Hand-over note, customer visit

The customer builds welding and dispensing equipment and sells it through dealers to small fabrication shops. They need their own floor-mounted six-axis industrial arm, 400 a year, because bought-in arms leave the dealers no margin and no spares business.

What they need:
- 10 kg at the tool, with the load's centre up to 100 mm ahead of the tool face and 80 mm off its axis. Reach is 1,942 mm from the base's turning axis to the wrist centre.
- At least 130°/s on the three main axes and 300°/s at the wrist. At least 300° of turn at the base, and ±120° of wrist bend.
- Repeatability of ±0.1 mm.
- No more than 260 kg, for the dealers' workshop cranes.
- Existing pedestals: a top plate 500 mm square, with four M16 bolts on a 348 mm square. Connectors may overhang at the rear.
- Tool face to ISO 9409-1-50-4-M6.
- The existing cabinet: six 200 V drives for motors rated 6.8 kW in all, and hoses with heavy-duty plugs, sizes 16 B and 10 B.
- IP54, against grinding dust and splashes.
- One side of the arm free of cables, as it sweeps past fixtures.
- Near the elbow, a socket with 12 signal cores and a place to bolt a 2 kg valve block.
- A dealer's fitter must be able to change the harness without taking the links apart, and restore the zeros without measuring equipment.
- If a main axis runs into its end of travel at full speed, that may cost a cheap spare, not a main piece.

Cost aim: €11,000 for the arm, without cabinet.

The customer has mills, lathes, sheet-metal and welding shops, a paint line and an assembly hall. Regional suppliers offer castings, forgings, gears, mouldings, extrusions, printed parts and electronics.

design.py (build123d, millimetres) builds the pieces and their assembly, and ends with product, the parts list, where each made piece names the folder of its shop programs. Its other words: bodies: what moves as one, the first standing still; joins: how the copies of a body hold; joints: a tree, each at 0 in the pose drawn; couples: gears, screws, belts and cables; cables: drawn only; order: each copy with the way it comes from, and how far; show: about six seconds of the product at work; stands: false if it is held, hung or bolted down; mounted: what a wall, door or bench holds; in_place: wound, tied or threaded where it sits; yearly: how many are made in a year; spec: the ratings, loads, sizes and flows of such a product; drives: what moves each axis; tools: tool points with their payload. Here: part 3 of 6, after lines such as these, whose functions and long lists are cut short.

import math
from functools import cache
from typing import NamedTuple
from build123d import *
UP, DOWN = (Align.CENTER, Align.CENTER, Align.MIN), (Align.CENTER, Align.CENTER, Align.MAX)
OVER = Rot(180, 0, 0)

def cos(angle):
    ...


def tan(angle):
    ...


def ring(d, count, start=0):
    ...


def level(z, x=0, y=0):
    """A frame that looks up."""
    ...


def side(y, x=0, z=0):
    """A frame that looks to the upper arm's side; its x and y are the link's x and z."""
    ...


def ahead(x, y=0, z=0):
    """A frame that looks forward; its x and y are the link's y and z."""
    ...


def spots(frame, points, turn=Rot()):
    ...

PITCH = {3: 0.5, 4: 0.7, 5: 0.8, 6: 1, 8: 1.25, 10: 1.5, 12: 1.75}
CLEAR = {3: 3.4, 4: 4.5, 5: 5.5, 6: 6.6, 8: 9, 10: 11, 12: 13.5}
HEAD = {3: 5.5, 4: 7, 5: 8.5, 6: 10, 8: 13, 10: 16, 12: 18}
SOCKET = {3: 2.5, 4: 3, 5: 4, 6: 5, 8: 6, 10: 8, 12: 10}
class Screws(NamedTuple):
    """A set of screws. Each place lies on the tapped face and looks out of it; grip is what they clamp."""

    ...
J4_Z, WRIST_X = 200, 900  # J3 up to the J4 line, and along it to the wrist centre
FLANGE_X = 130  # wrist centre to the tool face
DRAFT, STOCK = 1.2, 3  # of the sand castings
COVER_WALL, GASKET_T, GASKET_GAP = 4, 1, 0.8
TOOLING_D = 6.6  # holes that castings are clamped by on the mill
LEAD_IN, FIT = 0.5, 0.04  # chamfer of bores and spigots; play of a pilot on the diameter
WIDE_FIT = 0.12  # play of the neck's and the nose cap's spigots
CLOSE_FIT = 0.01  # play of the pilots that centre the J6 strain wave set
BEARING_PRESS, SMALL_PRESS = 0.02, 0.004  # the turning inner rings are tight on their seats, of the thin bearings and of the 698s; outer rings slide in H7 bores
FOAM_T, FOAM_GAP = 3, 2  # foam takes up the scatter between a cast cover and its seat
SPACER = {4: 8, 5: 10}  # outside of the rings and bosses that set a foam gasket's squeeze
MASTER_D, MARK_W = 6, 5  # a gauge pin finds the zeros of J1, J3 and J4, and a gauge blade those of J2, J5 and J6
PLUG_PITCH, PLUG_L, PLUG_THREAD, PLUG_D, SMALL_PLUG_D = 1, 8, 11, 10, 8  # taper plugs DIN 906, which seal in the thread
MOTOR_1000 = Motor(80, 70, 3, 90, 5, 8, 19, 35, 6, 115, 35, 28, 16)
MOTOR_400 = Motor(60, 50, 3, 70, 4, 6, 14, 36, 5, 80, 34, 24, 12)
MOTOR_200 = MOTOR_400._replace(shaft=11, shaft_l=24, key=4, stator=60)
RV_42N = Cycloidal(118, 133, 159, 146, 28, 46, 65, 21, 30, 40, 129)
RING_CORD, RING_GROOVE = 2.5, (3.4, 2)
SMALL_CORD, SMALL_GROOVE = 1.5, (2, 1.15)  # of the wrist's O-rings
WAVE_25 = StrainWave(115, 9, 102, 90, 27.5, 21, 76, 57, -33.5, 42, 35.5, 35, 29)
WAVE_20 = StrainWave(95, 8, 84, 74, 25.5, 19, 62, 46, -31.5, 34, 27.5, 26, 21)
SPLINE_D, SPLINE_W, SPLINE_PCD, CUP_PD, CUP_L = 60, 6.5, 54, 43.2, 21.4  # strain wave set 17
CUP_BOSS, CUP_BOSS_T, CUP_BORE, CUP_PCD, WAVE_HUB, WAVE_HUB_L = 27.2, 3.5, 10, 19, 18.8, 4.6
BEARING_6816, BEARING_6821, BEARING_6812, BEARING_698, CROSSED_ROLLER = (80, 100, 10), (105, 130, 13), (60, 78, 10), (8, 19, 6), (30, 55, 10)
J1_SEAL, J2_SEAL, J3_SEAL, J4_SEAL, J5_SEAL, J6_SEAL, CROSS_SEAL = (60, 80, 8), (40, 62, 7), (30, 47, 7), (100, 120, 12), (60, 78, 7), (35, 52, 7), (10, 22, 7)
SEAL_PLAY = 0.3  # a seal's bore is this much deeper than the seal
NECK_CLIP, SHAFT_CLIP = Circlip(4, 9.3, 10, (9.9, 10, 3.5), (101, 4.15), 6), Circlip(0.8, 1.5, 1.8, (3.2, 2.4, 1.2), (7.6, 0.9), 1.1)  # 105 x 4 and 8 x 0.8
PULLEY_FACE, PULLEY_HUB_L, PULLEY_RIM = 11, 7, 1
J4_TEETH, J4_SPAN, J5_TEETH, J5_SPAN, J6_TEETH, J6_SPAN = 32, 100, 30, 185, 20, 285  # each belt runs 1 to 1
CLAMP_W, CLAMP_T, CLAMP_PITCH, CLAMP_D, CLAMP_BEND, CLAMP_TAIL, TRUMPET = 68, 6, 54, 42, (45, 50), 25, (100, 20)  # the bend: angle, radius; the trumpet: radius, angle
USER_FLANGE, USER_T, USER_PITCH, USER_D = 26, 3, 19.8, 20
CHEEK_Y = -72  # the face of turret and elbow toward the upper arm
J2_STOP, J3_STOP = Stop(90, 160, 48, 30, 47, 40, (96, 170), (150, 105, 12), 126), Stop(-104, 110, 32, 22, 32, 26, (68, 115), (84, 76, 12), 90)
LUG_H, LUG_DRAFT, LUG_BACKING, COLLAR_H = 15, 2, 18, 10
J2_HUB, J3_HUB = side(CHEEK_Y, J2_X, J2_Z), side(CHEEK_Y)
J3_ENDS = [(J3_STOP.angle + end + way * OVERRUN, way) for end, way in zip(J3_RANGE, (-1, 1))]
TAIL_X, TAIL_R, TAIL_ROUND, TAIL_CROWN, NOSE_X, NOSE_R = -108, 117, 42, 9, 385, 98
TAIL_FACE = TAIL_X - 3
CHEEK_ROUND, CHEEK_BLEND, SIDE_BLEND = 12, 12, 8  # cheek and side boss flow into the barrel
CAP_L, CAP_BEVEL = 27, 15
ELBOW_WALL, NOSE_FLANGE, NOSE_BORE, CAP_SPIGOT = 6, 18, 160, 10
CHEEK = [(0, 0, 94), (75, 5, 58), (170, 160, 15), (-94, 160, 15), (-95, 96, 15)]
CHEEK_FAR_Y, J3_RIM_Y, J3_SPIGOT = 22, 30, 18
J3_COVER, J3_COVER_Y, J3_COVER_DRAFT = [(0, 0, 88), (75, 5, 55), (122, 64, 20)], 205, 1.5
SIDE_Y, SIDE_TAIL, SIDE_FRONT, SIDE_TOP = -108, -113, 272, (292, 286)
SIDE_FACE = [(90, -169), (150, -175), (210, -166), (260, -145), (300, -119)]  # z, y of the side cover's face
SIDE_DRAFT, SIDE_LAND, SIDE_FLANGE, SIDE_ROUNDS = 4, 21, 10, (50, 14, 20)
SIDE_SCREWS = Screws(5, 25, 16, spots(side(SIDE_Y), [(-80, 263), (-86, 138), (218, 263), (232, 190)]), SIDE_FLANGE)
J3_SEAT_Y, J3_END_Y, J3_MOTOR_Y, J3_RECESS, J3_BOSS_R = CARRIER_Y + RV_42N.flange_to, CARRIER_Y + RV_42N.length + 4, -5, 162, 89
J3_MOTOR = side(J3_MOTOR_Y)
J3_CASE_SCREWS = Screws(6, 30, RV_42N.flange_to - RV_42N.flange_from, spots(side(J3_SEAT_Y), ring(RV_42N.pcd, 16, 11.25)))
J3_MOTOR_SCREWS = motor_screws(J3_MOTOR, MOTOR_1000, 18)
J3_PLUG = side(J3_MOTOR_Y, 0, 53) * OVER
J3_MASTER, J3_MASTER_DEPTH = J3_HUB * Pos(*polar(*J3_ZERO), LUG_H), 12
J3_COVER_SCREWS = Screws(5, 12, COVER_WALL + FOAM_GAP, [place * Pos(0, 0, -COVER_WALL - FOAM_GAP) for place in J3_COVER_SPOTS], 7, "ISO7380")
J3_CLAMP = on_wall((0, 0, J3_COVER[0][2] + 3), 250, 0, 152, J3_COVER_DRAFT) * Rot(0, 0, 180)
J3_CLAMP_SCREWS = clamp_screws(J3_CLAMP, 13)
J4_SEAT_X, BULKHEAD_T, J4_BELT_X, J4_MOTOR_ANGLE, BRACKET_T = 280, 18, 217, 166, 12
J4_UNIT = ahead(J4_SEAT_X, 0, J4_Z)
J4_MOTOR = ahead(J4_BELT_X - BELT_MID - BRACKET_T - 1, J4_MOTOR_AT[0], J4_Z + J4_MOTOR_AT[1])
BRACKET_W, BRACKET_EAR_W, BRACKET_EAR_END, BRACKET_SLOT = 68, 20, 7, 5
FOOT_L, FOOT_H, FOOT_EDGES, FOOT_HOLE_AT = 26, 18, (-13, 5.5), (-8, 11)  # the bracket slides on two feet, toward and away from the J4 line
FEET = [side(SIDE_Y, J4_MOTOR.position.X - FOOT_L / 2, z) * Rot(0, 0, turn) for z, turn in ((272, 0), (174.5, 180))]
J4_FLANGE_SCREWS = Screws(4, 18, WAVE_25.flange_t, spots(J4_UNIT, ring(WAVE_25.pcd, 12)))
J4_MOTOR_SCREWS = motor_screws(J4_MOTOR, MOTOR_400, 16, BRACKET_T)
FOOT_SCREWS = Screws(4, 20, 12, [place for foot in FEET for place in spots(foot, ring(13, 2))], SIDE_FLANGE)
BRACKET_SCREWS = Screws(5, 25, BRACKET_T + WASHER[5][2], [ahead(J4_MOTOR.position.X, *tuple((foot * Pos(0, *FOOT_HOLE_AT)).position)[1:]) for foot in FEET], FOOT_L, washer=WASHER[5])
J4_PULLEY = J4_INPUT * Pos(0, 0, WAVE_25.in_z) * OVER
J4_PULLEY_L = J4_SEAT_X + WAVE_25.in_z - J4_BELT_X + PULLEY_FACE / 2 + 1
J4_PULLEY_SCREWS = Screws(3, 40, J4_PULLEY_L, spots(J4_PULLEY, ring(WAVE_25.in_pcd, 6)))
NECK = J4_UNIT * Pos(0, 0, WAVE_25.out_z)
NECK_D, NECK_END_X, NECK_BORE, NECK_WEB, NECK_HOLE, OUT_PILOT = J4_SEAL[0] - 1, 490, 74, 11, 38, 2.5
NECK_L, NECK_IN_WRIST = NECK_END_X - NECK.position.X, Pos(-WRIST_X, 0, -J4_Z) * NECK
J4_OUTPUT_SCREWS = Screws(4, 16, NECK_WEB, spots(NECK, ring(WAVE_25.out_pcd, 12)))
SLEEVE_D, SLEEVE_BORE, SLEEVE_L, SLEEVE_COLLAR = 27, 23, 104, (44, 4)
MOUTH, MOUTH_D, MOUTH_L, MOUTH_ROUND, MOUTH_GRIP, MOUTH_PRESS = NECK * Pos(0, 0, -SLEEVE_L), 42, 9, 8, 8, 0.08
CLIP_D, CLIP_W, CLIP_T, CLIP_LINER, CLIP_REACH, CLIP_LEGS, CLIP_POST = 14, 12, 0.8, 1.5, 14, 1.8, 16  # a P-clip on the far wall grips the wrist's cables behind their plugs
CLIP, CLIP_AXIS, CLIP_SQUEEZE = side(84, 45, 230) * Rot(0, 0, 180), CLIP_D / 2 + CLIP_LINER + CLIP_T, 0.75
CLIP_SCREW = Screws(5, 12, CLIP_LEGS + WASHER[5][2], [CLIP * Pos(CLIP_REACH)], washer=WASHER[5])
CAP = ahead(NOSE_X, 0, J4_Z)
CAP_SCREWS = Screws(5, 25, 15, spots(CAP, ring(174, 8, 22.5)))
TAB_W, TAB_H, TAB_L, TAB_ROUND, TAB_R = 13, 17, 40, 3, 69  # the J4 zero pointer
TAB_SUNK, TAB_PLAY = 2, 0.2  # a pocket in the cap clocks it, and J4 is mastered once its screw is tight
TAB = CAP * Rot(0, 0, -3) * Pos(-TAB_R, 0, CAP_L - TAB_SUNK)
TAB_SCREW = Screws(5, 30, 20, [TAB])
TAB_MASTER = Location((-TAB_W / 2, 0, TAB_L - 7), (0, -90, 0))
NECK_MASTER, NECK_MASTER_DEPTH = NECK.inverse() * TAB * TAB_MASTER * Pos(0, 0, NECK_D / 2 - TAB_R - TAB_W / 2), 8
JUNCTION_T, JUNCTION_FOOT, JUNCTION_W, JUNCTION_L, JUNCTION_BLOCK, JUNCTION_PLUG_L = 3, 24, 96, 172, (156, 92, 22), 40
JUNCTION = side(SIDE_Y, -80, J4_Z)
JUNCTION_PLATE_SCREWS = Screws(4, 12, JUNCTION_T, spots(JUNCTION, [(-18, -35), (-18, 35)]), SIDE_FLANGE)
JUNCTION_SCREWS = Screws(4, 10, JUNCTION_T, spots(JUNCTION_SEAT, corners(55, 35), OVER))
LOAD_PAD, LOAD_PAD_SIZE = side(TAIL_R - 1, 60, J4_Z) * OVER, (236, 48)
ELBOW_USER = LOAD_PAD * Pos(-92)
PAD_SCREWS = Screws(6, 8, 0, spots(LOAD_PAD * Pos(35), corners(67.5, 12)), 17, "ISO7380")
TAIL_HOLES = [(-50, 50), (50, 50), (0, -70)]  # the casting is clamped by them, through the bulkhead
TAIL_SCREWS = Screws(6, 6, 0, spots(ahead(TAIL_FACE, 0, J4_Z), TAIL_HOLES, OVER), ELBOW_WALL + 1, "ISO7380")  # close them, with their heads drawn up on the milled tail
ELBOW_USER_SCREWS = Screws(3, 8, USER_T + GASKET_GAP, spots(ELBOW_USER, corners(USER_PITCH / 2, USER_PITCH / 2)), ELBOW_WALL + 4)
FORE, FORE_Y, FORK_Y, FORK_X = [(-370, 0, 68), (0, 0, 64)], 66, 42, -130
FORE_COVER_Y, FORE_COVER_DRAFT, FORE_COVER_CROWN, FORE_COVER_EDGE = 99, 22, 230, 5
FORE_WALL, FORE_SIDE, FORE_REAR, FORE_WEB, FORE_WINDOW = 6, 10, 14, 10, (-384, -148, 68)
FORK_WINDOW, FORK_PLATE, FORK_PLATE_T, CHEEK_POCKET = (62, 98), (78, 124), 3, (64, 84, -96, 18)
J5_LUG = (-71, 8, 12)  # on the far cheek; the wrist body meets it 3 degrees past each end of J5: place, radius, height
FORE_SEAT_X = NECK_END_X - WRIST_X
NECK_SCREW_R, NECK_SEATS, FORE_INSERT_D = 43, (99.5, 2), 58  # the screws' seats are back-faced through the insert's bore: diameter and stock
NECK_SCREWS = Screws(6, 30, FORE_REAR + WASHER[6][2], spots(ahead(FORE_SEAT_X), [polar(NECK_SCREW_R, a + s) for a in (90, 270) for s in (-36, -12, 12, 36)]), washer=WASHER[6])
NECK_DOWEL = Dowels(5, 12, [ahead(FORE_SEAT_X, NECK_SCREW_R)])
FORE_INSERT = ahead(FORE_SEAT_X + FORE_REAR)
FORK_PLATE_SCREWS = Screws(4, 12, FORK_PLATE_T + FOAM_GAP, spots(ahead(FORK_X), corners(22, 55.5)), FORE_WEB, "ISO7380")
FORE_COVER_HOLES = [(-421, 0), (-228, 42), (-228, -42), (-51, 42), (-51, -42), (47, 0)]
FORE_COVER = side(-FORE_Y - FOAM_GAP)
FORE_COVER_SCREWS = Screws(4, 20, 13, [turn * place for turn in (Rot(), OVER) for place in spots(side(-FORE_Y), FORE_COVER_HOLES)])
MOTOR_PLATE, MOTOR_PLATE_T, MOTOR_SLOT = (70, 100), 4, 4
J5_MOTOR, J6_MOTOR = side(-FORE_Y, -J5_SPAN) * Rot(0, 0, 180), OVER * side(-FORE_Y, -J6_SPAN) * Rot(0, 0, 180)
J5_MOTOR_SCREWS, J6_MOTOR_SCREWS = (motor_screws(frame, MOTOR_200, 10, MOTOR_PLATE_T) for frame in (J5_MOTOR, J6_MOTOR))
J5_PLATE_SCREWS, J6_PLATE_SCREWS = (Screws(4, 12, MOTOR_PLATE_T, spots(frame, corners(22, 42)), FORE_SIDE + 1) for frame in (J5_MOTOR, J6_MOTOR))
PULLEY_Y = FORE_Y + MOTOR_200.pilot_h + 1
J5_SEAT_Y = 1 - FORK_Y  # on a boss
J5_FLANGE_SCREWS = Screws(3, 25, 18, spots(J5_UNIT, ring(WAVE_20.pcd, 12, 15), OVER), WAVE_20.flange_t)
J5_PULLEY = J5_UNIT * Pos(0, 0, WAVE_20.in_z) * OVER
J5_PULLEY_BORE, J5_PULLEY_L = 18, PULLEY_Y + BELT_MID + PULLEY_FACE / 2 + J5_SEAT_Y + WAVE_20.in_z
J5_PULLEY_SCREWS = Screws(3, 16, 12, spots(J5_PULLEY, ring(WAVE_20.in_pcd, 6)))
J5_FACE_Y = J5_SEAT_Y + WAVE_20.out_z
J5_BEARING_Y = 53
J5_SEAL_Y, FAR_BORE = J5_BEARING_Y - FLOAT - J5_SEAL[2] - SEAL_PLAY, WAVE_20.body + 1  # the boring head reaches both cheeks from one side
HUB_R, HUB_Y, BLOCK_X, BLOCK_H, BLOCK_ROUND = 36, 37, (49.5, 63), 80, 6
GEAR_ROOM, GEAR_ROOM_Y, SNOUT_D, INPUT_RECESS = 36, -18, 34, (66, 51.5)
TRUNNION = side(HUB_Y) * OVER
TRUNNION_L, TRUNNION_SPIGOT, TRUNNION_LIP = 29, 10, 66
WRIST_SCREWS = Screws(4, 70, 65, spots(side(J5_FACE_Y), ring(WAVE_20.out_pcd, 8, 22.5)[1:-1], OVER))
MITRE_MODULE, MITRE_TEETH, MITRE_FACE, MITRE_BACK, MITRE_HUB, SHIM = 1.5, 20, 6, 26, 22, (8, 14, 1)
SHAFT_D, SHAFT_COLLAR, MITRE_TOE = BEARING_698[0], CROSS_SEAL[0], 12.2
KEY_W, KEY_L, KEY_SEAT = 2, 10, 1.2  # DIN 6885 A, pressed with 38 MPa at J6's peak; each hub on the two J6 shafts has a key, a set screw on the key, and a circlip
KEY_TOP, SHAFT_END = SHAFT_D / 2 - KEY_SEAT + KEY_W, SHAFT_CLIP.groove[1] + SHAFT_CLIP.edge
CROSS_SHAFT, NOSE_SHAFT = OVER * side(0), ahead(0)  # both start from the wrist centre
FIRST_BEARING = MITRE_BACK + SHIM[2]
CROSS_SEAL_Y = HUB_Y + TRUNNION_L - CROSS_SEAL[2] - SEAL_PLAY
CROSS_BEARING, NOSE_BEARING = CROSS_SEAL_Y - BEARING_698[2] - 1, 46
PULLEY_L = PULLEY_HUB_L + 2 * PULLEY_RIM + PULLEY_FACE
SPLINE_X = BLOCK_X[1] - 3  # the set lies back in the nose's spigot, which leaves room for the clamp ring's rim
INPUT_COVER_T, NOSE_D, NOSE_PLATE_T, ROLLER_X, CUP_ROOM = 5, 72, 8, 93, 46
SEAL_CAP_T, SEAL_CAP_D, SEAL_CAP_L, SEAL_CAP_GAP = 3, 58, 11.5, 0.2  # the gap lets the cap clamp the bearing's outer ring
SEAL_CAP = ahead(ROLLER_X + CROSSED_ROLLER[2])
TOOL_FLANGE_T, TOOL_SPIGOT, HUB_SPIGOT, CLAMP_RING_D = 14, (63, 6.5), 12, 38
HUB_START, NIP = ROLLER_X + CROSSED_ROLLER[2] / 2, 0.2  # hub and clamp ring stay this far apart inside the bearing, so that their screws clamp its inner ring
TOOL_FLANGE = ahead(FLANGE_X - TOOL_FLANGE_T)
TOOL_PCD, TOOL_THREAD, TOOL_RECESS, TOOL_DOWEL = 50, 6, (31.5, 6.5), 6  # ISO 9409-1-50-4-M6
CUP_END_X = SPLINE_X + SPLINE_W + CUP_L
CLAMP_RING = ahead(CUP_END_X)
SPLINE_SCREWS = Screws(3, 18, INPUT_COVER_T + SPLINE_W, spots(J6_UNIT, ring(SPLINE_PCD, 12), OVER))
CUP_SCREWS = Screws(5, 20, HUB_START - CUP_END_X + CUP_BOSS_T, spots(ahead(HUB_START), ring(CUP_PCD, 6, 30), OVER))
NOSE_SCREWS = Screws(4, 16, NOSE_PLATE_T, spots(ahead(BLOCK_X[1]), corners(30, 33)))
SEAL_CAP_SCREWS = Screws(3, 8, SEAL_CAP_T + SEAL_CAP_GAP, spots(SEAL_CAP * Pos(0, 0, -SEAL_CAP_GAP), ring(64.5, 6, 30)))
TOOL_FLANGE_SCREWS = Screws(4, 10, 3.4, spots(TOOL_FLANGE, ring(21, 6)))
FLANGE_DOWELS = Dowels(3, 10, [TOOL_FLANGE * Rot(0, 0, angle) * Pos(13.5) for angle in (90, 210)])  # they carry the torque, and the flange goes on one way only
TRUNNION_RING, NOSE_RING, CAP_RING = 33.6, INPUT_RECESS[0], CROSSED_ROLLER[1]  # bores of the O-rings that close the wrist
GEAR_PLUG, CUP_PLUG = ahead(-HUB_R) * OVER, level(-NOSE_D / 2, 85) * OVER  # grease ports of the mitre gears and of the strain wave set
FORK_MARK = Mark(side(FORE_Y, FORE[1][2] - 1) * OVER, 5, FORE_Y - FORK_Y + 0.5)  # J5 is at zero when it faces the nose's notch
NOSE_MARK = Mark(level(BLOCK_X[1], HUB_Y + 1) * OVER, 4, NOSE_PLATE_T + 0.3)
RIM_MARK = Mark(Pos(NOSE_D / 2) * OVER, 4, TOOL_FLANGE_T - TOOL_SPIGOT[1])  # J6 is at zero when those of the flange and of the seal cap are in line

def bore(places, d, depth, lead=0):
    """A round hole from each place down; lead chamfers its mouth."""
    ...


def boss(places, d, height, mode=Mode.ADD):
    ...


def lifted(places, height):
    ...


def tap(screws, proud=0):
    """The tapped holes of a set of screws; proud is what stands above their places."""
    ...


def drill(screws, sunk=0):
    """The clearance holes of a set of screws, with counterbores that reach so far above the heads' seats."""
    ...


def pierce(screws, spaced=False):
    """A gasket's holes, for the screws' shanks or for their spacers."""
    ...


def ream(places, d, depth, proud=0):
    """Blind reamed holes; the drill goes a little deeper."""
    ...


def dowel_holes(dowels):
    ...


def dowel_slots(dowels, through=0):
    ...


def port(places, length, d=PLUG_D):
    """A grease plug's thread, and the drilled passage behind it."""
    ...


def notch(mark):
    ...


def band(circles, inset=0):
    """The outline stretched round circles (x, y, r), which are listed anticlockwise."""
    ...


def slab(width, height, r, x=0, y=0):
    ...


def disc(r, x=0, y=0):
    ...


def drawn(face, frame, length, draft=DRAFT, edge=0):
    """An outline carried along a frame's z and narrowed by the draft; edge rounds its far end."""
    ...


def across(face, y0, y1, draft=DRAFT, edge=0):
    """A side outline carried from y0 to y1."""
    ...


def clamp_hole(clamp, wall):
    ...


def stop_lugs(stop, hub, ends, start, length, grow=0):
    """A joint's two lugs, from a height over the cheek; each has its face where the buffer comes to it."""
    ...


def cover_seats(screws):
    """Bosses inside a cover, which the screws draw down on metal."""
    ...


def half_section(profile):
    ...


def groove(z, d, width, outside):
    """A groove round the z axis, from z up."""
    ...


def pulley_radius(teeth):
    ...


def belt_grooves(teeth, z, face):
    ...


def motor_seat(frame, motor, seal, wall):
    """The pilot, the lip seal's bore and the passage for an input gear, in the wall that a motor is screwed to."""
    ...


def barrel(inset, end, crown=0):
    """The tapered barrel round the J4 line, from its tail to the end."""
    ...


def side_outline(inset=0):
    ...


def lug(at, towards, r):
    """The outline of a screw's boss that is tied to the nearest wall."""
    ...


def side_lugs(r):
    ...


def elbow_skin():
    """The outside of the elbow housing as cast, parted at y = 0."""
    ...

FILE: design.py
@cache
def elbow_room():
    """What the core leaves hollow in the elbow housing."""
    bulkhead = J4_SEAT_X - BULKHEAD_T
    with BuildPart() as room:
        add(barrel(ELBOW_WALL, NOSE_X - NOSE_FLANGE))
        add(across(band(CHEEK, ELBOW_WALL + 1), CHEEK_FAR_Y - ELBOW_WALL, CHEEK_Y + ELBOW_WALL, 0, CHEEK_ROUND - ELBOW_WALL))
        add(across(side_outline(ELBOW_WALL + 2), -ELBOW_WALL, SIDE_Y + SIDE_FLANGE, 0))
        with BuildPart():  # the window under the side cover
            add(across(side_outline(SIDE_LAND), SIDE_Y + SIDE_FLANGE + 1, SIDE_Y - STOCK, 0))
            for outline in side_lugs(8):
                add(across(outline, SIDE_Y + SIDE_FLANGE + 1, SIDE_Y - STOCK, 0), mode=Mode.SUBTRACT)
        with BuildPart(mode=Mode.SUBTRACT):  # the J3 housing, the stops' bosses and the J4 bulkhead
            add(across(disc(J3_BOSS_R), CHEEK_Y, J3_MOTOR_Y + STOCK, 0))
            add(stop_lugs(J3_STOP, J3_HUB, J3_ENDS, 0, -LUG_BACKING, 2))
            boss([ahead(bulkhead, 0, J4_Z)], 2 * TAIL_R + 100, BULKHEAD_T + STOCK)
            add(drawn(lug((0, 0), (CLIP_REACH, 0), CLIP_POST / 2), CLIP, -30, 0))  # and the clip's post
        add(across(band(J3_COVER, J3_COVER_SCREWS.grip + J3_COVER_SCREWS.through + 1), J3_MOTOR_Y + STOCK, J3_RIM_Y + J3_SPIGOT, 0))
        boss([ahead(bulkhead - 1, 0, J4_Z)], WAVE_25.body - 2 * STOCK, BULKHEAD_T + STOCK + 2)
        boss([CAP * Pos(0, 0, -NOSE_FLANGE - 1)], NOSE_BORE - 2 * STOCK, NOSE_FLANGE + STOCK + 1)
        for d, y in ((J3_RECESS - 2 * STOCK, J3_SEAT_Y - STOCK), (RV_42N.body - 2 * STOCK, J3_END_Y - STOCK), (J3_SEAL[0], J3_MOTOR_Y + STOCK + 1)):
            add(across(disc(d / 2), CHEEK_Y - LUG_H, y, 0))
    return room.part


J3_SPOT_FACE, J4_SPOT_FACE = 124, WAVE_25.flange + 9


def make_elbow_housing():
    with BuildPart() as elbow:
        add(elbow_skin())
        add(elbow_room(), mode=Mode.SUBTRACT)
        split(bisect_by=Plane(CAP), keep=Keep.BOTTOM)
        split(bisect_by=Plane(ahead(TAIL_FACE)), keep=Keep.TOP)
        with Locations(side(SIDE_Y, (SIDE_TAIL + SIDE_FRONT) / 2, J4_Z)):
            Box(2 * SIDE_FRONT, 2 * J4_Z, 2 * STOCK + 10, align=UP, mode=Mode.SUBTRACT)
        # J3, from both sides
        bore(lifted([J3_HUB], LUG_H), J3_RECESS, J3_SEAT_Y - CHEEK_Y + LUG_H)
        ream([J3_MASTER], MASTER_D, J3_MASTER_DEPTH)
        bore([side(J3_SEAT_Y)], RV_42N.body + FIT, J3_END_Y - J3_SEAT_Y, LEAD_IN)
        bore(lifted([J3_MOTOR * OVER], STOCK), J3_SPOT_FACE, STOCK)
        motor_seat(J3_MOTOR, MOTOR_1000, J3_SEAL, J3_MOTOR_Y - J3_END_Y)
        # J4, from the front
        bore([CAP], NOSE_BORE, NOSE_FLANGE + 1, LEAD_IN)
        bore(lifted([J4_UNIT], STOCK), J4_SPOT_FACE, STOCK)
        bore([J4_UNIT], WAVE_25.body + FIT, BULKHEAD_T + 1, LEAD_IN)
        bore(spots(J4_UNIT * Pos(0, 0, STOCK), TAIL_HOLES), TOOLING_D, BULKHEAD_T + STOCK)
        tap(J3_COVER_SCREWS, proud=0.5)
        # the pad on the far side
        with Locations(LOAD_PAD):
            Box(*LOAD_PAD_SIZE, STOCK, align=UP, mode=Mode.SUBTRACT)
        bore([ELBOW_USER], USER_D + 0.5, ELBOW_USER_SCREWS.through + 3)
        for screws in (J3_CASE_SCREWS, J3_MOTOR_SCREWS, J4_FLANGE_SCREWS, CAP_SCREWS, SIDE_SCREWS, FOOT_SCREWS, JUNCTION_PLATE_SCREWS, ELBOW_USER_SCREWS, PAD_SCREWS, TAIL_SCREWS, CLIP_SCREW):
            tap(screws)
        port([J3_PLUG], J3_MOTOR_Y - J3_END_Y + 1)
    return elbow.part


def side_face(sink=0):
    """All that lies behind the side cover's curved face."""
    with BuildPart() as solid:
        with BuildSketch(Plane.YZ):
            with BuildLine():
                curve = Spline(*[(y + sink, z) for z, y in SIDE_FACE])
                Polyline(curve @ 1, (0, SIDE_FACE[-1][0]), (0, SIDE_FACE[0][0]), curve @ 0)
            make_face()
        extrude(amount=NOSE_X, both=True)
    return solid.part


SIDE_RIM, SIDE_COVER_Y = -SIDE_Y * tan(DRAFT), (SIDE_Y - FOAM_GAP, min(y for z, y in SIDE_FACE) - 5)


@cache
def side_cover_skin():
    with BuildPart() as skin:
        add(across(side_outline(SIDE_RIM), *SIDE_COVER_Y, SIDE_DRAFT))
        add(side_face(), mode=Mode.INTERSECT)
        fillet(skin.faces().filter_by(lambda f: f.normal_at().Y < -0.8).sort_by(SortBy.AREA)[-1].edges(), 4)
    return skin.part


@cache
def side_cover_casting():
    with BuildPart() as cover:
        add(side_cover_skin())
        with BuildPart(mode=Mode.SUBTRACT):
            add(across(side_outline(SIDE_RIM + COVER_WALL), *SIDE_COVER_Y, SIDE_DRAFT))
            add(side_face(COVER_WALL + 0.5), mode=Mode.INTERSECT)
            for outline in side_lugs(7):
                add(across(outline, *SIDE_COVER_Y, -1.5), mode=Mode.SUBTRACT)
    return cover.part


def make_side_cover():  # over the J4 motor and the harness junction
    with BuildPart() as cover:
        add(side_cover_casting())
        drill(SIDE_SCREWS, sunk=60)
    return cover.part


def make_side_gasket():
    with BuildPart() as gasket:
        extrude(side_outline(SIDE_RIM + 0.5), FOAM_T, dir=(0, 0, 1))
        with BuildPart(mode=Mode.SUBTRACT):
            extrude(side_outline(SIDE_RIM + COVER_WALL + 1.5), FOAM_T, dir=(0, 0, 1))
            for outline in side_lugs(7.5):
                extrude(outline, FOAM_T, dir=(0, 0, 1), mode=Mode.SUBTRACT)
        pierce(SIDE_SCREWS.within(side(SIDE_Y)), spaced=True)
    return gasket.part


@cache
def j3_cover_skin():
    with BuildPart() as skin:
        add(across(band(J3_COVER), 0, J3_COVER_Y, J3_COVER_DRAFT, 14))
        half, run = CLAMP_W / 2 - 2, J3_CLAMP.position.Y  # a pad for the cable clamp runs down to the rim, with draft
        foot = half + run * tan(J3_COVER_DRAFT)
        add(drawn(band([(half, half, 6), (-half, half, 6), (-foot, -run, 6), (foot, -run, 6)]), J3_CLAMP * Pos(0, 0, -J3_CLAMP_SCREWS.through), J3_CLAMP_SCREWS.through, 12))
        split(bisect_by=Plane(side(J3_RIM_Y)), keep=Keep.BOTTOM)
    return skin.part


@cache
def j3_cover_casting():
    with BuildPart() as cover:
        add(j3_cover_skin())
        add(across(band(J3_COVER, COVER_WALL), 0, J3_COVER_Y - COVER_WALL, J3_COVER_DRAFT, 14 - COVER_WALL), mode=Mode.SUBTRACT)
        add(clamp_hole(J3_CLAMP, J3_CLAMP_SCREWS.through), mode=Mode.SUBTRACT)
        cover_seats(J3_COVER_SCREWS)
    return cover.part


def make_j3_cover():  # over the J3 motor
    with BuildPart() as cover:
        add(j3_cover_casting())
        drill(J3_COVER_SCREWS)
        tap(J3_CLAMP_SCREWS)
    return cover.part


CAP_BEARING_Z, CAP_SEAL_Z = BEARING_6821[2] + NECK_CLIP.t + 2 - CAP_SPIGOT, CAP_L - J4_SEAL[2] - SEAL_PLAY
CAP_BORE = [(J4_SEAL[1] / 2, CAP_L, LEAD_IN), (J4_SEAL[1] / 2, CAP_SEAL_Z), (J4_SEAL[1] / 2 - 2, CAP_SEAL_Z), (J4_SEAL[1] / 2 - 2, CAP_BEARING_Z),
            (BEARING_6821[1] / 2, CAP_BEARING_Z), (BEARING_6821[1] / 2, -CAP_SPIGOT, LEAD_IN)]
CAP_PROFILE = [*CAP_BORE, ((NOSE_BORE - WIDE_FIT) / 2, -CAP_SPIGOT, LEAD_IN), ((NOSE_BORE - WIDE_FIT) / 2, 0), (NOSE_R, 0, 0.5), (NOSE_R, CAP_L, CAP_BEVEL)]


def tab_outline(play=0):
    return slab(TAB_W + play, TAB_H + play, TAB_ROUND + play / 2)


def make_nose_cap():  # carries the neck's bearing and seal
    with BuildPart() as cap:
        revolve(half_section(CAP_PROFILE))
        drill(CAP_SCREWS.within(CAP), sunk=CAP_L)
        add(drawn(tab_outline(TAB_PLAY), CAP.inverse() * TAB, TAB_SUNK, 0), mode=Mode.SUBTRACT)
        tap(TAB_SCREW.within(CAP))
    return cap.part


def make_zero_tab():  # points at the J4 zero
    with BuildPart() as tab:
        extrude(tab_outline(), TAB_L)
        bore([TAB_MASTER], MASTER_D, TAB_W)
        drill(TAB_SCREW.within(TAB), sunk=TAB_L)
    return tab.part


# the neck steps down from its collar: the bearing's seat with the circlip, the seal's track, and the painted end
NECK_COLLAR_Z, NECK_TRACK_Z, NECK_SPIGOT = NOSE_X - CAP_SPIGOT - NECK.position.X, NOSE_X + CAP_L - NECK.position.X, 30
NECK_COLLAR_D, NECK_SEAT_D, CIRCLIP_Z = BEARING_6821[0] + 6, BEARING_6821[0] + BEARING_PRESS, NECK_COLLAR_Z + BEARING_6821[2]
NECK_STEP_Z = CIRCLIP_Z + NECK_CLIP.groove[1] + NECK_CLIP.edge
NECK_PROFILE = [(NECK_HOLE / 2, SLEEVE_COLLAR[1], LEAD_IN), (SLEEVE_COLLAR[0] / 2, SLEEVE_COLLAR[1]), (SLEEVE_COLLAR[0] / 2, 0, LEAD_IN),
                ((WAVE_25.out_d + FIT) / 2, 0), ((WAVE_25.out_d + FIT) / 2, -OUT_PILOT, LEAD_IN), (NECK_COLLAR_D / 2, -OUT_PILOT, 1), (NECK_COLLAR_D / 2, NECK_COLLAR_Z, 0.5),
                (NECK_SEAT_D / 2, NECK_COLLAR_Z), (NECK_SEAT_D / 2, NECK_STEP_Z, 1), (J4_SEAL[0] / 2, NECK_STEP_Z), (J4_SEAL[0] / 2, NECK_TRACK_Z),
                ((NECK_D - WIDE_FIT) / 2, NECK_TRACK_Z + 2), ((NECK_D - WIDE_FIT) / 2, NECK_L, 1), (NECK_BORE / 2, NECK_L, 1), (NECK_BORE / 2, NECK_WEB), (NECK_HOLE / 2, NECK_WEB, LEAD_IN)]


def make_neck():
    with BuildPart() as neck:
        revolve(half_section(NECK_PROFILE))
        groove(CIRCLIP_Z, *NECK_CLIP.groove, NECK_SEAT_D)
        drill(J4_OUTPUT_SCREWS.within(NECK))
        tap(NECK_SCREWS.within(NECK_IN_WRIST))
        bore(NECK_DOWEL.within(NECK_IN_WRIST).places, NECK_DOWEL.d, NECK_DOWEL.depth)
        bore([NECK_MASTER], MASTER_D, NECK_MASTER_DEPTH)
    return neck.part


SLEEVE_PROFILE = [(SLEEVE_BORE / 2, -SLEEVE_L), (SLEEVE_D / 2, -SLEEVE_L, 0.5), (SLEEVE_D / 2, 0), (SLEEVE_COLLAR[0] / 2 - 0.3, 0, 0.3), (SLEEVE_COLLAR[0] / 2 - 0.3, SLEEVE_COLLAR[1], 0.3),
                  ((NECK_HOLE - WIDE_FIT) / 2, SLEEVE_COLLAR[1]), ((NECK_HOLE - WIDE_FIT) / 2, NECK_WEB + 1, 1), (SLEEVE_BORE / 2, NECK_WEB + 1, 2)]


def make_cable_sleeve():  # keeps the harness off the spinning bore of the J4 reducer; the neck traps its collar
    with BuildPart() as sleeve:
        revolve(half_section(SLEEVE_PROFILE))
    return sleeve.part


MOUTH_PROFILE = [(MOUTH_D / 2, -MOUTH_L, 0.5), (MOUTH_D / 2, MOUTH_GRIP, 0.5), ((SLEEVE_D - MOUTH_PRESS) / 2, MOUTH_GRIP, LEAD_IN), ((SLEEVE_D - MOUTH_PRESS) / 2, 0), (SLEEVE_BORE / 2, 0), (SLEEVE_BORE / 2, -MOUTH_L)]


def make_sleeve_mouth():  # a bell on the sleeve's rear end, for the cables to work over
    with BuildPart() as mouth:
        revolve(half_section(MOUTH_PROFILE))
        fillet(mouth.edges().filter_by(GeomType.CIRCLE).group_by(Axis.Z)[0].sort_by(SortBy.RADIUS)[0], MOUTH_ROUND)
    return mouth.part


def bracket_outline():
    low, high = sorted(place.position.Y for place in BRACKET_SCREWS.within(J4_MOTOR).places)
    with BuildSketch() as outline:
        RectangleRounded(BRACKET_W, BRACKET_W, 5)
        with Locations(((BRACKET_EAR_W - BRACKET_W) / 2, (low + high) / 2)):
            RectangleRounded(BRACKET_EAR_W, high - low + 2 * BRACKET_EAR_END, 6)
        fillet([outline.vertices().sort_by_distance((BRACKET_EAR_W - BRACKET_W / 2, way * BRACKET_W / 2))[0] for way in (-1, 1)], 3.2)
    return outline.face()


def make_motor_bracket():  # its slots run along the J4 belt, and tension it
    with BuildPart() as bracket:
        extrude(bracket_outline(), BRACKET_T, dir=(0, 0, 1))
        bore([OVER], MOTOR_400.pilot + FIT, BRACKET_T, LEAD_IN)
        tap(J4_MOTOR_SCREWS.within(J4_MOTOR))
        with BuildSketch(*BRACKET_SCREWS.within(J4_MOTOR).places):
            SlotCenterToCenter(BRACKET_SLOT, CLEAR[5])
        extrude(amount=BRACKET_T, mode=Mode.SUBTRACT)
    return bracket.part


def foot_outline():
    return slab(FOOT_L, FOOT_EDGES[1] - FOOT_EDGES[0], 1, 0, sum(FOOT_EDGES) / 2)


def foot_screws(screws):  # the first foot's share of a set
    return screws._replace(places=screws.places[:len(screws.places) // 2]).within(FEET[0])


def make_bracket_foot():
    with BuildPart() as foot:
        extrude(foot_outline(), FOOT_H)
        drill(foot_screws(FOOT_SCREWS), sunk=FOOT_H - FOOT_SCREWS.grip)
        tap(foot_screws(BRACKET_SCREWS))
    return foot.part


def make_junction_plate():
    with BuildPart() as plate:
        with BuildSketch(Plane.XZ) as section:
            t = JUNCTION_T
            Polygon((-JUNCTION_FOOT, 0), (0, 0), (0, -JUNCTION_L), (t, -JUNCTION_L), (t, t), (-JUNCTION_FOOT, t), align=None)
            fillet(section.vertices().sort_by_distance((t, t))[0], 2 * t)
            fillet(section.vertices().sort_by_distance((0, 0))[0], t)
        extrude(amount=JUNCTION_W / 2, both=True)
        fillet(plate.edges().filter_by(Axis.X).group_by(Axis.Z)[0] + plate.edges().filter_by(Axis.Z).group_by(Axis.X)[0], 5)
        drill(JUNCTION_PLATE_SCREWS.within(JUNCTION))
        drill(JUNCTION_SCREWS.within(JUNCTION))
    return plate.part


def driven_pulley_profile(unit, teeth, length, bore_d):
    r, pilot = pulley_radius(teeth), (unit.in_d + FIT) / 2
    return [(bore_d / 2, 0, 0.3), (pilot, 0), (pilot, -OUT_PILOT, LEAD_IN), (r, -OUT_PILOT, 0.5), (r, length, 0.3), (bore_d / 2, length, 0.3)]


def driven_pulley(unit, teeth, length, bore_d, screws):
    with BuildPart() as pulley:
        revolve(half_section(driven_pulley_profile(unit, teeth, length, bore_d)))
        belt_grooves(teeth, length - PULLEY_FACE - PULLEY_RIM, PULLEY_FACE + PULLEY_RIM)
        drill(screws, sunk=length - screws.grip)
    return pulley.part


def make_j4_pulley():
    return driven_pulley(WAVE_25, J4_TEETH, J4_PULLEY_L, WAVE_25.bore, J4_PULLEY_SCREWS.within(J4_PULLEY))


def make_j5_pulley():
    return driven_pulley(WAVE_20, J5_TEETH, J5_PULLEY_L, J5_PULLEY_BORE, J5_PULLEY_SCREWS.within(J5_PULLEY))


# ------------------------------------------------------------------ forearm

@cache
def forearm_skin():
    """The outside of the forearm as cast, parted at y = 0, with its fork still closed."""
    with BuildPart() as skin:
        for way in (1, -1):
            add(across(band(FORE), 0, way * (FORE_Y + STOCK)))
            width, height, x, depth = CHEEK_POCKET
            add(across(slab(width, height, 14, x), way * (FORE_Y + STOCK), way * (FORE_Y - depth), 5, 4), mode=Mode.SUBTRACT)
    return skin.part


@cache
def forearm_room():
    """What the core leaves hollow in the forearm: the motors' bay with its windows, and the fork."""
    rear, front = FORE_SEAT_X + FORE_REAR + NECK_SEATS[1], FORK_X - FORE_WEB
    with BuildPart() as room:
        add(across(band(FORE, FORE_WALL + 1), FORE_SIDE - FORE_Y, FORE_Y - FORE_SIDE, 0))
        add(drawn(slab(front - rear, 2 * (FORE_Y - FORE_SIDE) - 1, 5, (front + rear) / 2), level(-FORE_Y), 2 * FORE_Y, 0), mode=Mode.INTERSECT)
        add(across(slab(FORE_WINDOW[1] - FORE_WINDOW[0], FORE_WINDOW[2], 6, sum(FORE_WINDOW[:2]) / 2), -FORE_Y - STOCK, FORE_Y + STOCK, 0))
        add(drawn(slab(*FORK_WINDOW, 8), ahead(front - 1), FORE_WEB + 2, 0))
        add(drawn(slab(-2 * FORK_X, 2 * FORK_Y, 3), level(-FORE_Y - 5), 2 * FORE_Y + 10, 0))
        add(across(disc(WAVE_20.flange / 2), -FORK_Y, J5_SEAT_Y + STOCK, 0), mode=Mode.SUBTRACT)
        add(across(disc(J5_LUG[1], J5_LUG[0]), FORK_Y, FORK_Y - J5_LUG[2]), mode=Mode.SUBTRACT)
        add(across(disc(WAVE_20.body / 2 - STOCK), 0, -FORE_Y - STOCK, 0))
        add(across(disc(FAR_BORE / 2 - STOCK), 0, FORE_Y + STOCK, 0))
        boss([ahead(rear + 1) * OVER], FORE_INSERT_D - 2 * STOCK, rear - FORE_SEAT_X + STOCK + 2)
        boss([ahead(FORE_SEAT_X - STOCK) * OVER], NECK_D - 2 * STOCK, 30)
    return room.part


def make_forearm():
    with BuildPart() as forearm:
        add(forearm_skin())
        add(forearm_room(), mode=Mode.SUBTRACT)
        Box(4 * WRIST_X, 2 * FORE_Y, WRIST_X, mode=Mode.INTERSECT)
        bore([ahead(FORE_SEAT_X - NECK_SPIGOT) * OVER], NECK_D, NECK_SPIGOT)
        bore([FORE_INSERT], FORE_INSERT_D, FORE_REAR)
        bore(lifted([FORE_INSERT], NECK_SEATS[1]), *NECK_SEATS)
        # the near cheek takes the J5 reducer from inside the fork
        bore([side(J5_SEAT_Y + STOCK) * OVER], WAVE_20.flange + 2, STOCK)
        bore([side(-FORE_Y)], WAVE_20.body + FIT, FORE_Y + J5_SEAT_Y, LEAD_IN)
        # the far cheek takes seal and bearing from outside
        far = side(FORE_Y) * OVER
        bore([far], BEARING_6812[1], FORE_Y - J5_SEAL_Y, LEAD_IN)
        bore([far], FAR_BORE, FORE_Y - FORK_Y + 1)
        notch(FORK_MARK)
        drill(NECK_SCREWS)
        dowel_holes(NECK_DOWEL.opposite)
        drill(J5_FLANGE_SCREWS, sunk=FORE_Y + J5_SEAT_Y - J5_FLANGE_SCREWS.grip)
        for screws in (FORE_COVER_SCREWS, FORK_PLATE_SCREWS, J5_PLATE_SCREWS, J6_PLATE_SCREWS):
            tap(screws)
    return forearm.part


FORE_RIM = FORE_Y * tan(DRAFT)


def fore_lugs(r):
    return [lug((x, z), (0, math.copysign(30, z)) if z else (math.copysign(30, x), 0), r) for x, z in FORE_COVER_HOLES]


@cache
def fore_cover_skin(inset=0):
    height = FORE_COVER_Y - FORE_Y - FOAM_GAP
    with BuildPart() as skin:
        add(drawn(band(FORE, FORE_RIM + inset / cos(FORE_COVER_DRAFT)), level(0), height + 5, FORE_COVER_DRAFT))
        with Locations(Location((0, 0, height - FORE_COVER_CROWN), (0, 90, 0))):
            Cylinder(FORE_COVER_CROWN - inset, 2 * WRIST_X, mode=Mode.INTERSECT)
        fillet(skin.faces().filter_by(GeomType.CYLINDER).sort_by(SortBy.AREA)[-1].edges(), FORE_COVER_EDGE - inset)
    return skin.part


@cache
def forearm_cover_casting():
    with BuildPart() as cover:
        add(fore_cover_skin())
        with BuildPart(mode=Mode.SUBTRACT):
            add(fore_cover_skin(COVER_WALL - 0.5))
            for outline in fore_lugs(5.5):
                add(drawn(outline, level(0), 40, -2), mode=Mode.SUBTRACT)
    return cover.part


def fore_cover_screws():
    return FORE_COVER_SCREWS._replace(places=FORE_COVER_SCREWS.places[:len(FORE_COVER_HOLES)])


def make_forearm_cover():  # over a belt; both sides are alike
    with BuildPart() as cover:
        add(forearm_cover_casting())
        drill(fore_cover_screws().within(FORE_COVER), sunk=30)
    return cover.part


def make_forearm_gasket():
    with BuildPart() as gasket:
        extrude(band(FORE, FORE_RIM + 0.3), FOAM_T)
        with BuildPart(mode=Mode.SUBTRACT):
            extrude(band(FORE, FORE_RIM + 6), FOAM_T)
            for outline in fore_lugs(6.5):
                extrude(outline, FOAM_T, mode=Mode.SUBTRACT)
        pierce(fore_cover_screws().within(side(-FORE_Y)), spaced=True)
    return gasket.part


def make_fork_plate():  # closes the motors' bay
    with BuildPart() as plate:
        extrude(slab(*FORK_PLATE, 4), FORK_PLATE_T)
        drill(FORK_PLATE_SCREWS.within(ahead(FORK_X)))
    return plate.part


def make_fork_gasket():
    with BuildPart() as gasket:
        extrude(slab(*FORK_PLATE, 4), FOAM_T)
        extrude(slab(*FORK_WINDOW, 8), FOAM_T, mode=Mode.SUBTRACT)
        pierce(FORK_PLATE_SCREWS.within(ahead(FORK_X)), spaced=True)
    return gasket.part


def motor_plate_blank():
    with BuildPart() as plate:
        extrude(slab(*MOTOR_PLATE, 6), MOTOR_PLATE_T)
        bore([level(MOTOR_PLATE_T)], MOTOR_200.pilot + 0.3, MOTOR_PLATE_T)
        with BuildSketch(*J5_PLATE_SCREWS.within(J5_MOTOR).places):
            SlotCenterToCenter(MOTOR_SLOT, CLEAR[4])
        extrude(amount=MOTOR_PLATE_T, mode=Mode.SUBTRACT)
    return plate.part


def make_motor_plate():  # its slots tension a wrist belt
    with BuildPart() as plate:
        add(motor_plate_blank())
        tap(J5_MOTOR_SCREWS.within(J5_MOTOR))
    return plate.part


# ------------------------------------------------------------------ wrist

def wrist_outline():
    return band([(0, 0, HUB_R), (BLOCK_X[1] - 1, 1 - BLOCK_H / 2, 1), (BLOCK_X[1] - 1, BLOCK_H / 2 - 1, 1)])


def make_wrist_body():
    with BuildPart() as body:
        add(across(wrist_outline(), HUB_Y, -HUB_Y, 0))
        with Locations(side(J5_FACE_Y - OUT_PILOT, BLOCK_X[0])):  # room for the J5 reducer
            Box(2 * BLOCK_H, 2 * BLOCK_H, HUB_Y, align=(Align.MAX, Align.CENTER, Align.MIN), mode=Mode.SUBTRACT)
        bore([side(J5_FACE_Y - OUT_PILOT)], WAVE_20.out_d + FIT, OUT_PILOT, LEAD_IN)
        bore([TRUNNION], GEAR_ROOM, HUB_Y - GEAR_ROOM_Y, LEAD_IN)
        bore([ahead(BLOCK_X[1])], NOSE_RING + 2 * SMALL_GROOVE[0], SMALL_GROOVE[1])
        bore([ahead(BLOCK_X[1] - SMALL_GROOVE[1])], INPUT_RECESS[0], BLOCK_X[1] - SMALL_GROOVE[1] - INPUT_RECESS[1], 0.3)
        port([GEAR_PLUG], HUB_R - GEAR_ROOM / 2 + 1, SMALL_PLUG_D)
        bore([ahead(BLOCK_X[1])], SNOUT_D + 0.5, BLOCK_X[1] - 4)
        drill(WRIST_SCREWS)
        tap(NOSE_SCREWS)
    return body.part


def bearing_bores(first, second, proud=0):
    """A bore for two 698 bearings that go in from both ends, listed from the second down."""
    r, width = BEARING_698[1] / 2, BEARING_698[2]
    return [(r, second + width + proud, 0.3), (r, second), (r - 1.5, second), (r - 1.5, first + width), (r, first + width), (r, first, 0.3)]

TRUNNION_SEAT, TRUNNION_D, TRUNNION_GROOVE = J5_BEARING_Y - HUB_Y, BEARING_6812[0] + BEARING_PRESS, -(TRUNNION_SPIGOT + SMALL_GROOVE[0]) / 2
TRUNNION_LIP_Z = TRUNNION_SEAT + BEARING_6812[2]
TRUNNION_PROFILE = [((GEAR_ROOM - FIT) / 2, -TRUNNION_SPIGOT, LEAD_IN), ((GEAR_ROOM - FIT) / 2, 0), (J5_SEAL[0] / 2, 0, 1), (J5_SEAL[0] / 2, TRUNNION_SEAT - 1), (TRUNNION_D / 2, TRUNNION_SEAT),
                    (TRUNNION_D / 2, TRUNNION_LIP_Z), (TRUNNION_LIP / 2, TRUNNION_LIP_Z, 0.3), (TRUNNION_LIP / 2, TRUNNION_L, 0.5), (CROSS_SEAL[1] / 2, TRUNNION_L, LEAD_IN),
                    (CROSS_SEAL[1] / 2, CROSS_SEAL_Y - HUB_Y), *bearing_bores(FIRST_BEARING - HUB_Y, CROSS_BEARING - HUB_Y, 1)]


def make_trunnion():  # the wrist's far journal, with the J6 cross shaft inside
    with BuildPart() as trunnion:
        revolve(half_section(TRUNNION_PROFILE))
        groove(TRUNNION_GROOVE, TRUNNION_RING, SMALL_GROOVE[0], GEAR_ROOM)
        drill(WRIST_SCREWS.within(TRUNNION), sunk=TRUNNION_L)
    return trunnion.part


WAVE_HUB_X = SPLINE_X - WAVE_HUB_L
SHAFTS = {"cross": (CROSS_BEARING + BEARING_698[2], PULLEY_Y, PULLEY_Y + PULLEY_L), "nose": (NOSE_BEARING + BEARING_698[2], WAVE_HUB_X, SPLINE_X + SPLINE_W)}  # collar from, to; end of the outer hub


def shaft_profile(name):
    (start, stop, hub), r, seat = SHAFTS[name], SHAFT_D / 2, (SHAFT_D + SMALL_PRESS) / 2
    toe, end = MITRE_TOE - SHAFT_END, hub + SHAFT_END
    return [(0, toe), (seat, toe, 0.3), (seat, start), (SHAFT_COLLAR / 2, start, 0.2), (SHAFT_COLLAR / 2, stop, 0.5), (r, stop), (r, end, 0.3), (0, end)]


def shaft_grooves(name):
    """Where the circlips' grooves begin."""
    return MITRE_TOE - SHAFT_CLIP.groove[1], SHAFTS[name][2]


def key_seats(name):
    """The middles of a shaft's two key seats, on its surface."""
    return [radial(z, SHAFT_D / 2) for z in (MITRE_BACK - 1 - KEY_L / 2, SHAFTS[name][1] + 0.5 + KEY_L / 2)]


def mitre_shaft(name):
    with BuildPart() as shaft:
        revolve(half_section(shaft_profile(name)))
        for z in shaft_grooves(name):
            groove(z, *SHAFT_CLIP.groove, SHAFT_D)
        with BuildSketch(*lifted(key_seats(name), -KEY_SEAT)):
            SlotOverall(KEY_L, KEY_W)
        extrude(amount=KEY_W, mode=Mode.SUBTRACT)
    return shaft.part


def make_cross_shaft():
    return mitre_shaft("cross")


def make_nose_shaft():
    return mitre_shaft("nose")


INPUT_COVER_PROFILE = [(SNOUT_D / 2, FIRST_BEARING, 1), (SNOUT_D / 2, SPLINE_X - INPUT_COVER_T), (SPLINE_D / 2, SPLINE_X - INPUT_COVER_T, 0.3), (SPLINE_D / 2, SPLINE_X, LEAD_IN), (CUP_ROOM / 2, SPLINE_X),
                       (CUP_ROOM / 2, SPLINE_X - 1), (WAVE_HUB / 2 + 2, SPLINE_X - 1), (WAVE_HUB / 2 + 2, NOSE_BEARING + BEARING_698[2]), *bearing_bores(FIRST_BEARING, NOSE_BEARING)]


def make_input_cover():  # carries the J6 input shaft
    with BuildPart() as cover:
        revolve(half_section(INPUT_COVER_PROFILE))
        drill(SPLINE_SCREWS.within(NOSE_SHAFT))
    return cover.part


NOSE_START, NOSE_END, NOSE_BLANK = SPLINE_X - 4, SEAL_CAP.position.X - SEAL_CAP_GAP, 106
CAP_RING_X = SEAL_CAP.position.X - SMALL_GROOVE[1]
WRIST_NOSE_PROFILE = [((SPLINE_D + CLOSE_FIT) / 2, NOSE_START, LEAD_IN), ((INPUT_RECESS[0] - FIT) / 2, NOSE_START, LEAD_IN), ((INPUT_RECESS[0] - FIT) / 2, BLOCK_X[1]), (NOSE_BLANK / 2, BLOCK_X[1]), (NOSE_BLANK / 2, BLOCK_X[1] + NOSE_PLATE_T),
                      (NOSE_D / 2, BLOCK_X[1] + NOSE_PLATE_T), (NOSE_D / 2, NOSE_END, 0.3), (CAP_RING / 2 + SMALL_GROOVE[0], NOSE_END), (CAP_RING / 2 + SMALL_GROOVE[0], CAP_RING_X),
                      (CROSSED_ROLLER[1] / 2, CAP_RING_X, 0.3), (CROSSED_ROLLER[1] / 2, ROLLER_X), (CUP_ROOM / 2, ROLLER_X),
                      (CUP_ROOM / 2, SPLINE_X + SPLINE_W, 0.3), ((SPLINE_D + CLOSE_FIT) / 2, SPLINE_X + SPLINE_W)]


def nose_flange():
    return slab(2 * HUB_Y, BLOCK_H, BLOCK_ROUND)


def make_wrist_nose():
    with BuildPart() as nose:
        revolve(half_section(WRIST_NOSE_PROFILE))
        extrude(nose_flange(), NOSE_END, dir=(0, 0, 1), mode=Mode.INTERSECT)
        drill(NOSE_SCREWS.within(NOSE_SHAFT))
        tap(SPLINE_SCREWS.within(NOSE_SHAFT))
        tap(SEAL_CAP_SCREWS.within(NOSE_SHAFT))
        bore([NOSE_SHAFT.inverse() * CUP_PLUG], SMALL_PLUG_D, (NOSE_D - CUP_ROOM) / 2 + 1)
        notch(NOSE_MARK)
    return nose.part


CLAMP_RING_T, CLAMP_RING_L, ROLLER_SEAT = ROLLER_X - CUP_END_X, HUB_START - NIP - CUP_END_X, CROSSED_ROLLER[0] - CLOSE_FIT
CLAMP_RING_PROFILE = [(0, -3), ((CUP_BORE - CLOSE_FIT) / 2, -3, LEAD_IN), ((CUP_BORE - CLOSE_FIT) / 2, 0), (CLAMP_RING_D / 2, 0, 0.3), (CLAMP_RING_D / 2, CLAMP_RING_T, 0.3), (ROLLER_SEAT / 2, CLAMP_RING_T),
                      (ROLLER_SEAT / 2, CLAMP_RING_L, LEAD_IN), (0, CLAMP_RING_L)]


def make_clamp_ring():  # centres the flexspline in the crossed roller bearing, and its rim draws the inner ring against the hub's shoulder
    with BuildPart() as clamp:
        revolve(half_section(CLAMP_RING_PROFILE))
        drill(CUP_SCREWS.within(CLAMP_RING))
    return clamp.part


HUB_SHOULDER, HUB_END = ROLLER_X + CROSSED_ROLLER[2], FLANGE_X - TOOL_FLANGE_T
OUTPUT_HUB_PROFILE = [(0, HUB_START), (ROLLER_SEAT / 2, HUB_START, LEAD_IN), (ROLLER_SEAT / 2, HUB_SHOULDER), (J6_SEAL[0] / 2, HUB_SHOULDER), (J6_SEAL[0] / 2, HUB_END, 1),
                      ((HUB_SPIGOT - FIT) / 2, HUB_END), ((HUB_SPIGOT - FIT) / 2, HUB_END + 3, LEAD_IN), (0, HUB_END + 3)]


def make_output_hub():
    with BuildPart() as hub:
        revolve(half_section(OUTPUT_HUB_PROFILE))
        tap(CUP_SCREWS.within(NOSE_SHAFT))
        tap(TOOL_FLANGE_SCREWS.within(NOSE_SHAFT))
        bore(FLANGE_DOWELS.within(NOSE_SHAFT).places, FLANGE_DOWELS.d, FLANGE_DOWELS.depth)
    return hub.part


SEAL_FLOOR = SEAL_CAP_L - J6_SEAL[2] - SEAL_PLAY
SEAL_CAP_PROFILE = [(CUP_ROOM / 2, 0, 0.3), (NOSE_D / 2, 0, 0.3), (NOSE_D / 2, SEAL_CAP_T, 0.3), (SEAL_CAP_D / 2, SEAL_CAP_T), (SEAL_CAP_D / 2, SEAL_CAP_L, 0.5), (J6_SEAL[1] / 2, SEAL_CAP_L, LEAD_IN), (J6_SEAL[1] / 2, SEAL_FLOOR), (CUP_ROOM / 2, SEAL_FLOOR)]


def make_seal_cap():
    with BuildPart() as cap:
        revolve(half_section(SEAL_CAP_PROFILE))
        drill(SEAL_CAP_SCREWS.within(SEAL_CAP))
        notch(RIM_MARK._replace(depth=SEAL_CAP_T))
    return cap.part


TOOL_STEP, TOOL_FLOOR = TOOL_FLANGE_T - TOOL_SPIGOT[1], TOOL_FLANGE_T - TOOL_RECESS[1]
TOOL_FLANGE_PROFILE = [(HUB_SPIGOT / 2, 0, 0.3), (NOSE_D / 2, 0, 1), (NOSE_D / 2, TOOL_STEP, 1), (TOOL_SPIGOT[0] / 2, TOOL_STEP), (TOOL_SPIGOT[0] / 2, TOOL_FLANGE_T, 0.5),
                       (TOOL_RECESS[0] / 2, TOOL_FLANGE_T, 0.5), (TOOL_RECESS[0] / 2, TOOL_FLOOR), (HUB_SPIGOT / 2, TOOL_FLOOR)]
TOOL_SCREWS = Screws(TOOL_THREAD, 0, 0, spots(level(TOOL_FLANGE_T), ring(TOOL_PCD, 4, 45)), TOOL_FLANGE_T)
TOOL_DOWEL_AT = level(TOOL_FLANGE_T, 0, TOOL_PCD / 2)


def make_tool_flange():  # ISO 9409-1-50-4-M6
    with BuildPart() as flange:
        revolve(half_section(TOOL_FLANGE_PROFILE))
        drill(TOOL_FLANGE_SCREWS.within(TOOL_FLANGE), sunk=TOOL_RECESS[1])
        tap(TOOL_SCREWS)
        bore([TOOL_DOWEL_AT], TOOL_DOWEL, TOOL_FLANGE_T)
        dowel_slots(FLANGE_DOWELS.within(TOOL_FLANGE), TOOL_FLOOR)
        notch(RIM_MARK)
    return flange.part


# ------------------------------------------------------------------ bought parts

def hex_socket(z, key, depth):
    with BuildSketch(Plane.XY.offset(z)) as socket:
        RegularPolygon(key / 2, 6, major_radius=False)
    extrude(socket.sketch, amount=-depth, mode=Mode.SUBTRACT)


@cache
def make_screw(standard, d, length):
    if standard == "ISO7380":
        height, key, head = 0.55 * d, SOCKET[d - 1], [(0.95 * d, 0), (0.95 * d, 0.08 * d), (0.86 * d, 0.22 * d), (0.38 * d, 0.55 * d)]
    else:
        height, key, head = d, SOCKET[d], [(HEAD[d] / 2, 0), (HEAD[d] / 2, d, d / 10)]
    with BuildPart() as screw:
        revolve(half_section([(0, -length), (d / 2, -length, 0.6 * PITCH[d]), (d / 2, 0), *head, (0, height)]))
        hex_socket(height, key, 0.55 * height)
    return screw.part


def screw_of(screws):
    if screws.standard == "ISO4026":
        return make_set_screw(screws.d, screws.length)
    return make_screw(screws.standard, screws.d, screws.length)


def heads(screws, link=Pos()):
    return [link * place for place in lifted(screws.places, screws.grip)]


SET_SCREW_L, SHORT_SET_SCREW_L = 5, 4


@cache
def make_set_screw(d, length=SET_SCREW_L):
    with BuildPart() as screw:
        revolve(half_section([(0, -length), (d / 2, -length, 0.6 * PITCH[d]), (d / 2, 0), (0, 0)]))
        hex_socket(0, d / 2, d / 2)
    return screw.part


def radial(z, r):
    """A frame at the radius r on the x side of a shaft, looking out."""
    return Location((r, 0, z), (0, 90, 0))


def make_washer(bore_d, outside, thickness):
    with BuildPart() as washer:
        Cylinder(outside / 2, thickness, align=UP)
        bore([level(thickness)], bore_d, thickness)
    return washer.part


def make_spacer(d):
    return make_washer(d + 0.3, SPACER[d], FOAM_GAP)


def washers(screws, link):
    return [link * place for place in lifted(screws.places, screws.seat)]


def make_dowel(dowels):
    r = dowels.d / 2
    with BuildPart() as pin:
        revolve(half_section([(0, 0), (r, 0, r / 5), (r, dowels.length, r / 5), (0, dowels.length)]))
    return pin.part


def pins(dowels, link=Pos()):
    return [link * place for place in lifted(dowels.places, -dowels.length / 2)]


def make_circlip(size):  # it thins toward its lugs
    r, (height, width, hole) = size.groove[0] / 2, size.lug
    lug_x = (size.gap + width) / 2
    with BuildPart() as clip:
        with BuildSketch():
            with Locations((0, 0.2 * size.back)):
                Circle(r + 0.8 * size.back)
            Rectangle(size.gap + 2 * width, r + height, align=(Align.CENTER, Align.MAX))
            Circle(r + height, mode=Mode.INTERSECT)
            Circle(r, mode=Mode.SUBTRACT)
            Rectangle(size.gap, 2 * r, align=(Align.CENTER, Align.MAX), mode=Mode.SUBTRACT)
            with Locations(*[(way * lug_x, -math.sqrt((r + height - hole) ** 2 - lug_x**2)) for way in (-1, 1)]):
                Circle(hole / 2, mode=Mode.SUBTRACT)
        extrude(amount=size.t)
    return clip.part


def make_shaft_key():
    with BuildPart() as key:
        with BuildSketch():
            SlotOverall(KEY_L, KEY_W)
        extrude(amount=KEY_W)
    return key.part


def make_o_ring(bore_d, cord=RING_CORD):
    with BuildPart() as o_ring:
        Torus((bore_d + cord) / 2, cord / 2)
    return o_ring.part


def make_lip_seal(size):  # its air side lies on z = 0
    r, room, w = size[0] / 2, (size[1] - size[0]) / 2, size[2]
    case = [(0.93, 0), (1, 0.1), (1, 0.9), (0.93, 1), (0.76, 1), (0.72, 0.28)]
    lip = [(0.3, 0.28), (0.36, 0.88), (0.23, 0.95), (0, 0.72), (0.2, 0.28), (0.22, 0)]
    with BuildPart() as seal:
        revolve(half_section([(r + a * room, b * w) for a, b in case] + [(r + a * w, b * w) for a, b in lip]))
    return seal.part


def race(size):
    """A bearing's pitch radius, the size of its rolling elements and the outside of its inner ring."""
    room = (size[1] - size[0]) / 2
    return (size[0] + size[1]) / 4, min(0.27 * room, 0.3 * size[2]), size[0] / 2 + 0.32 * room
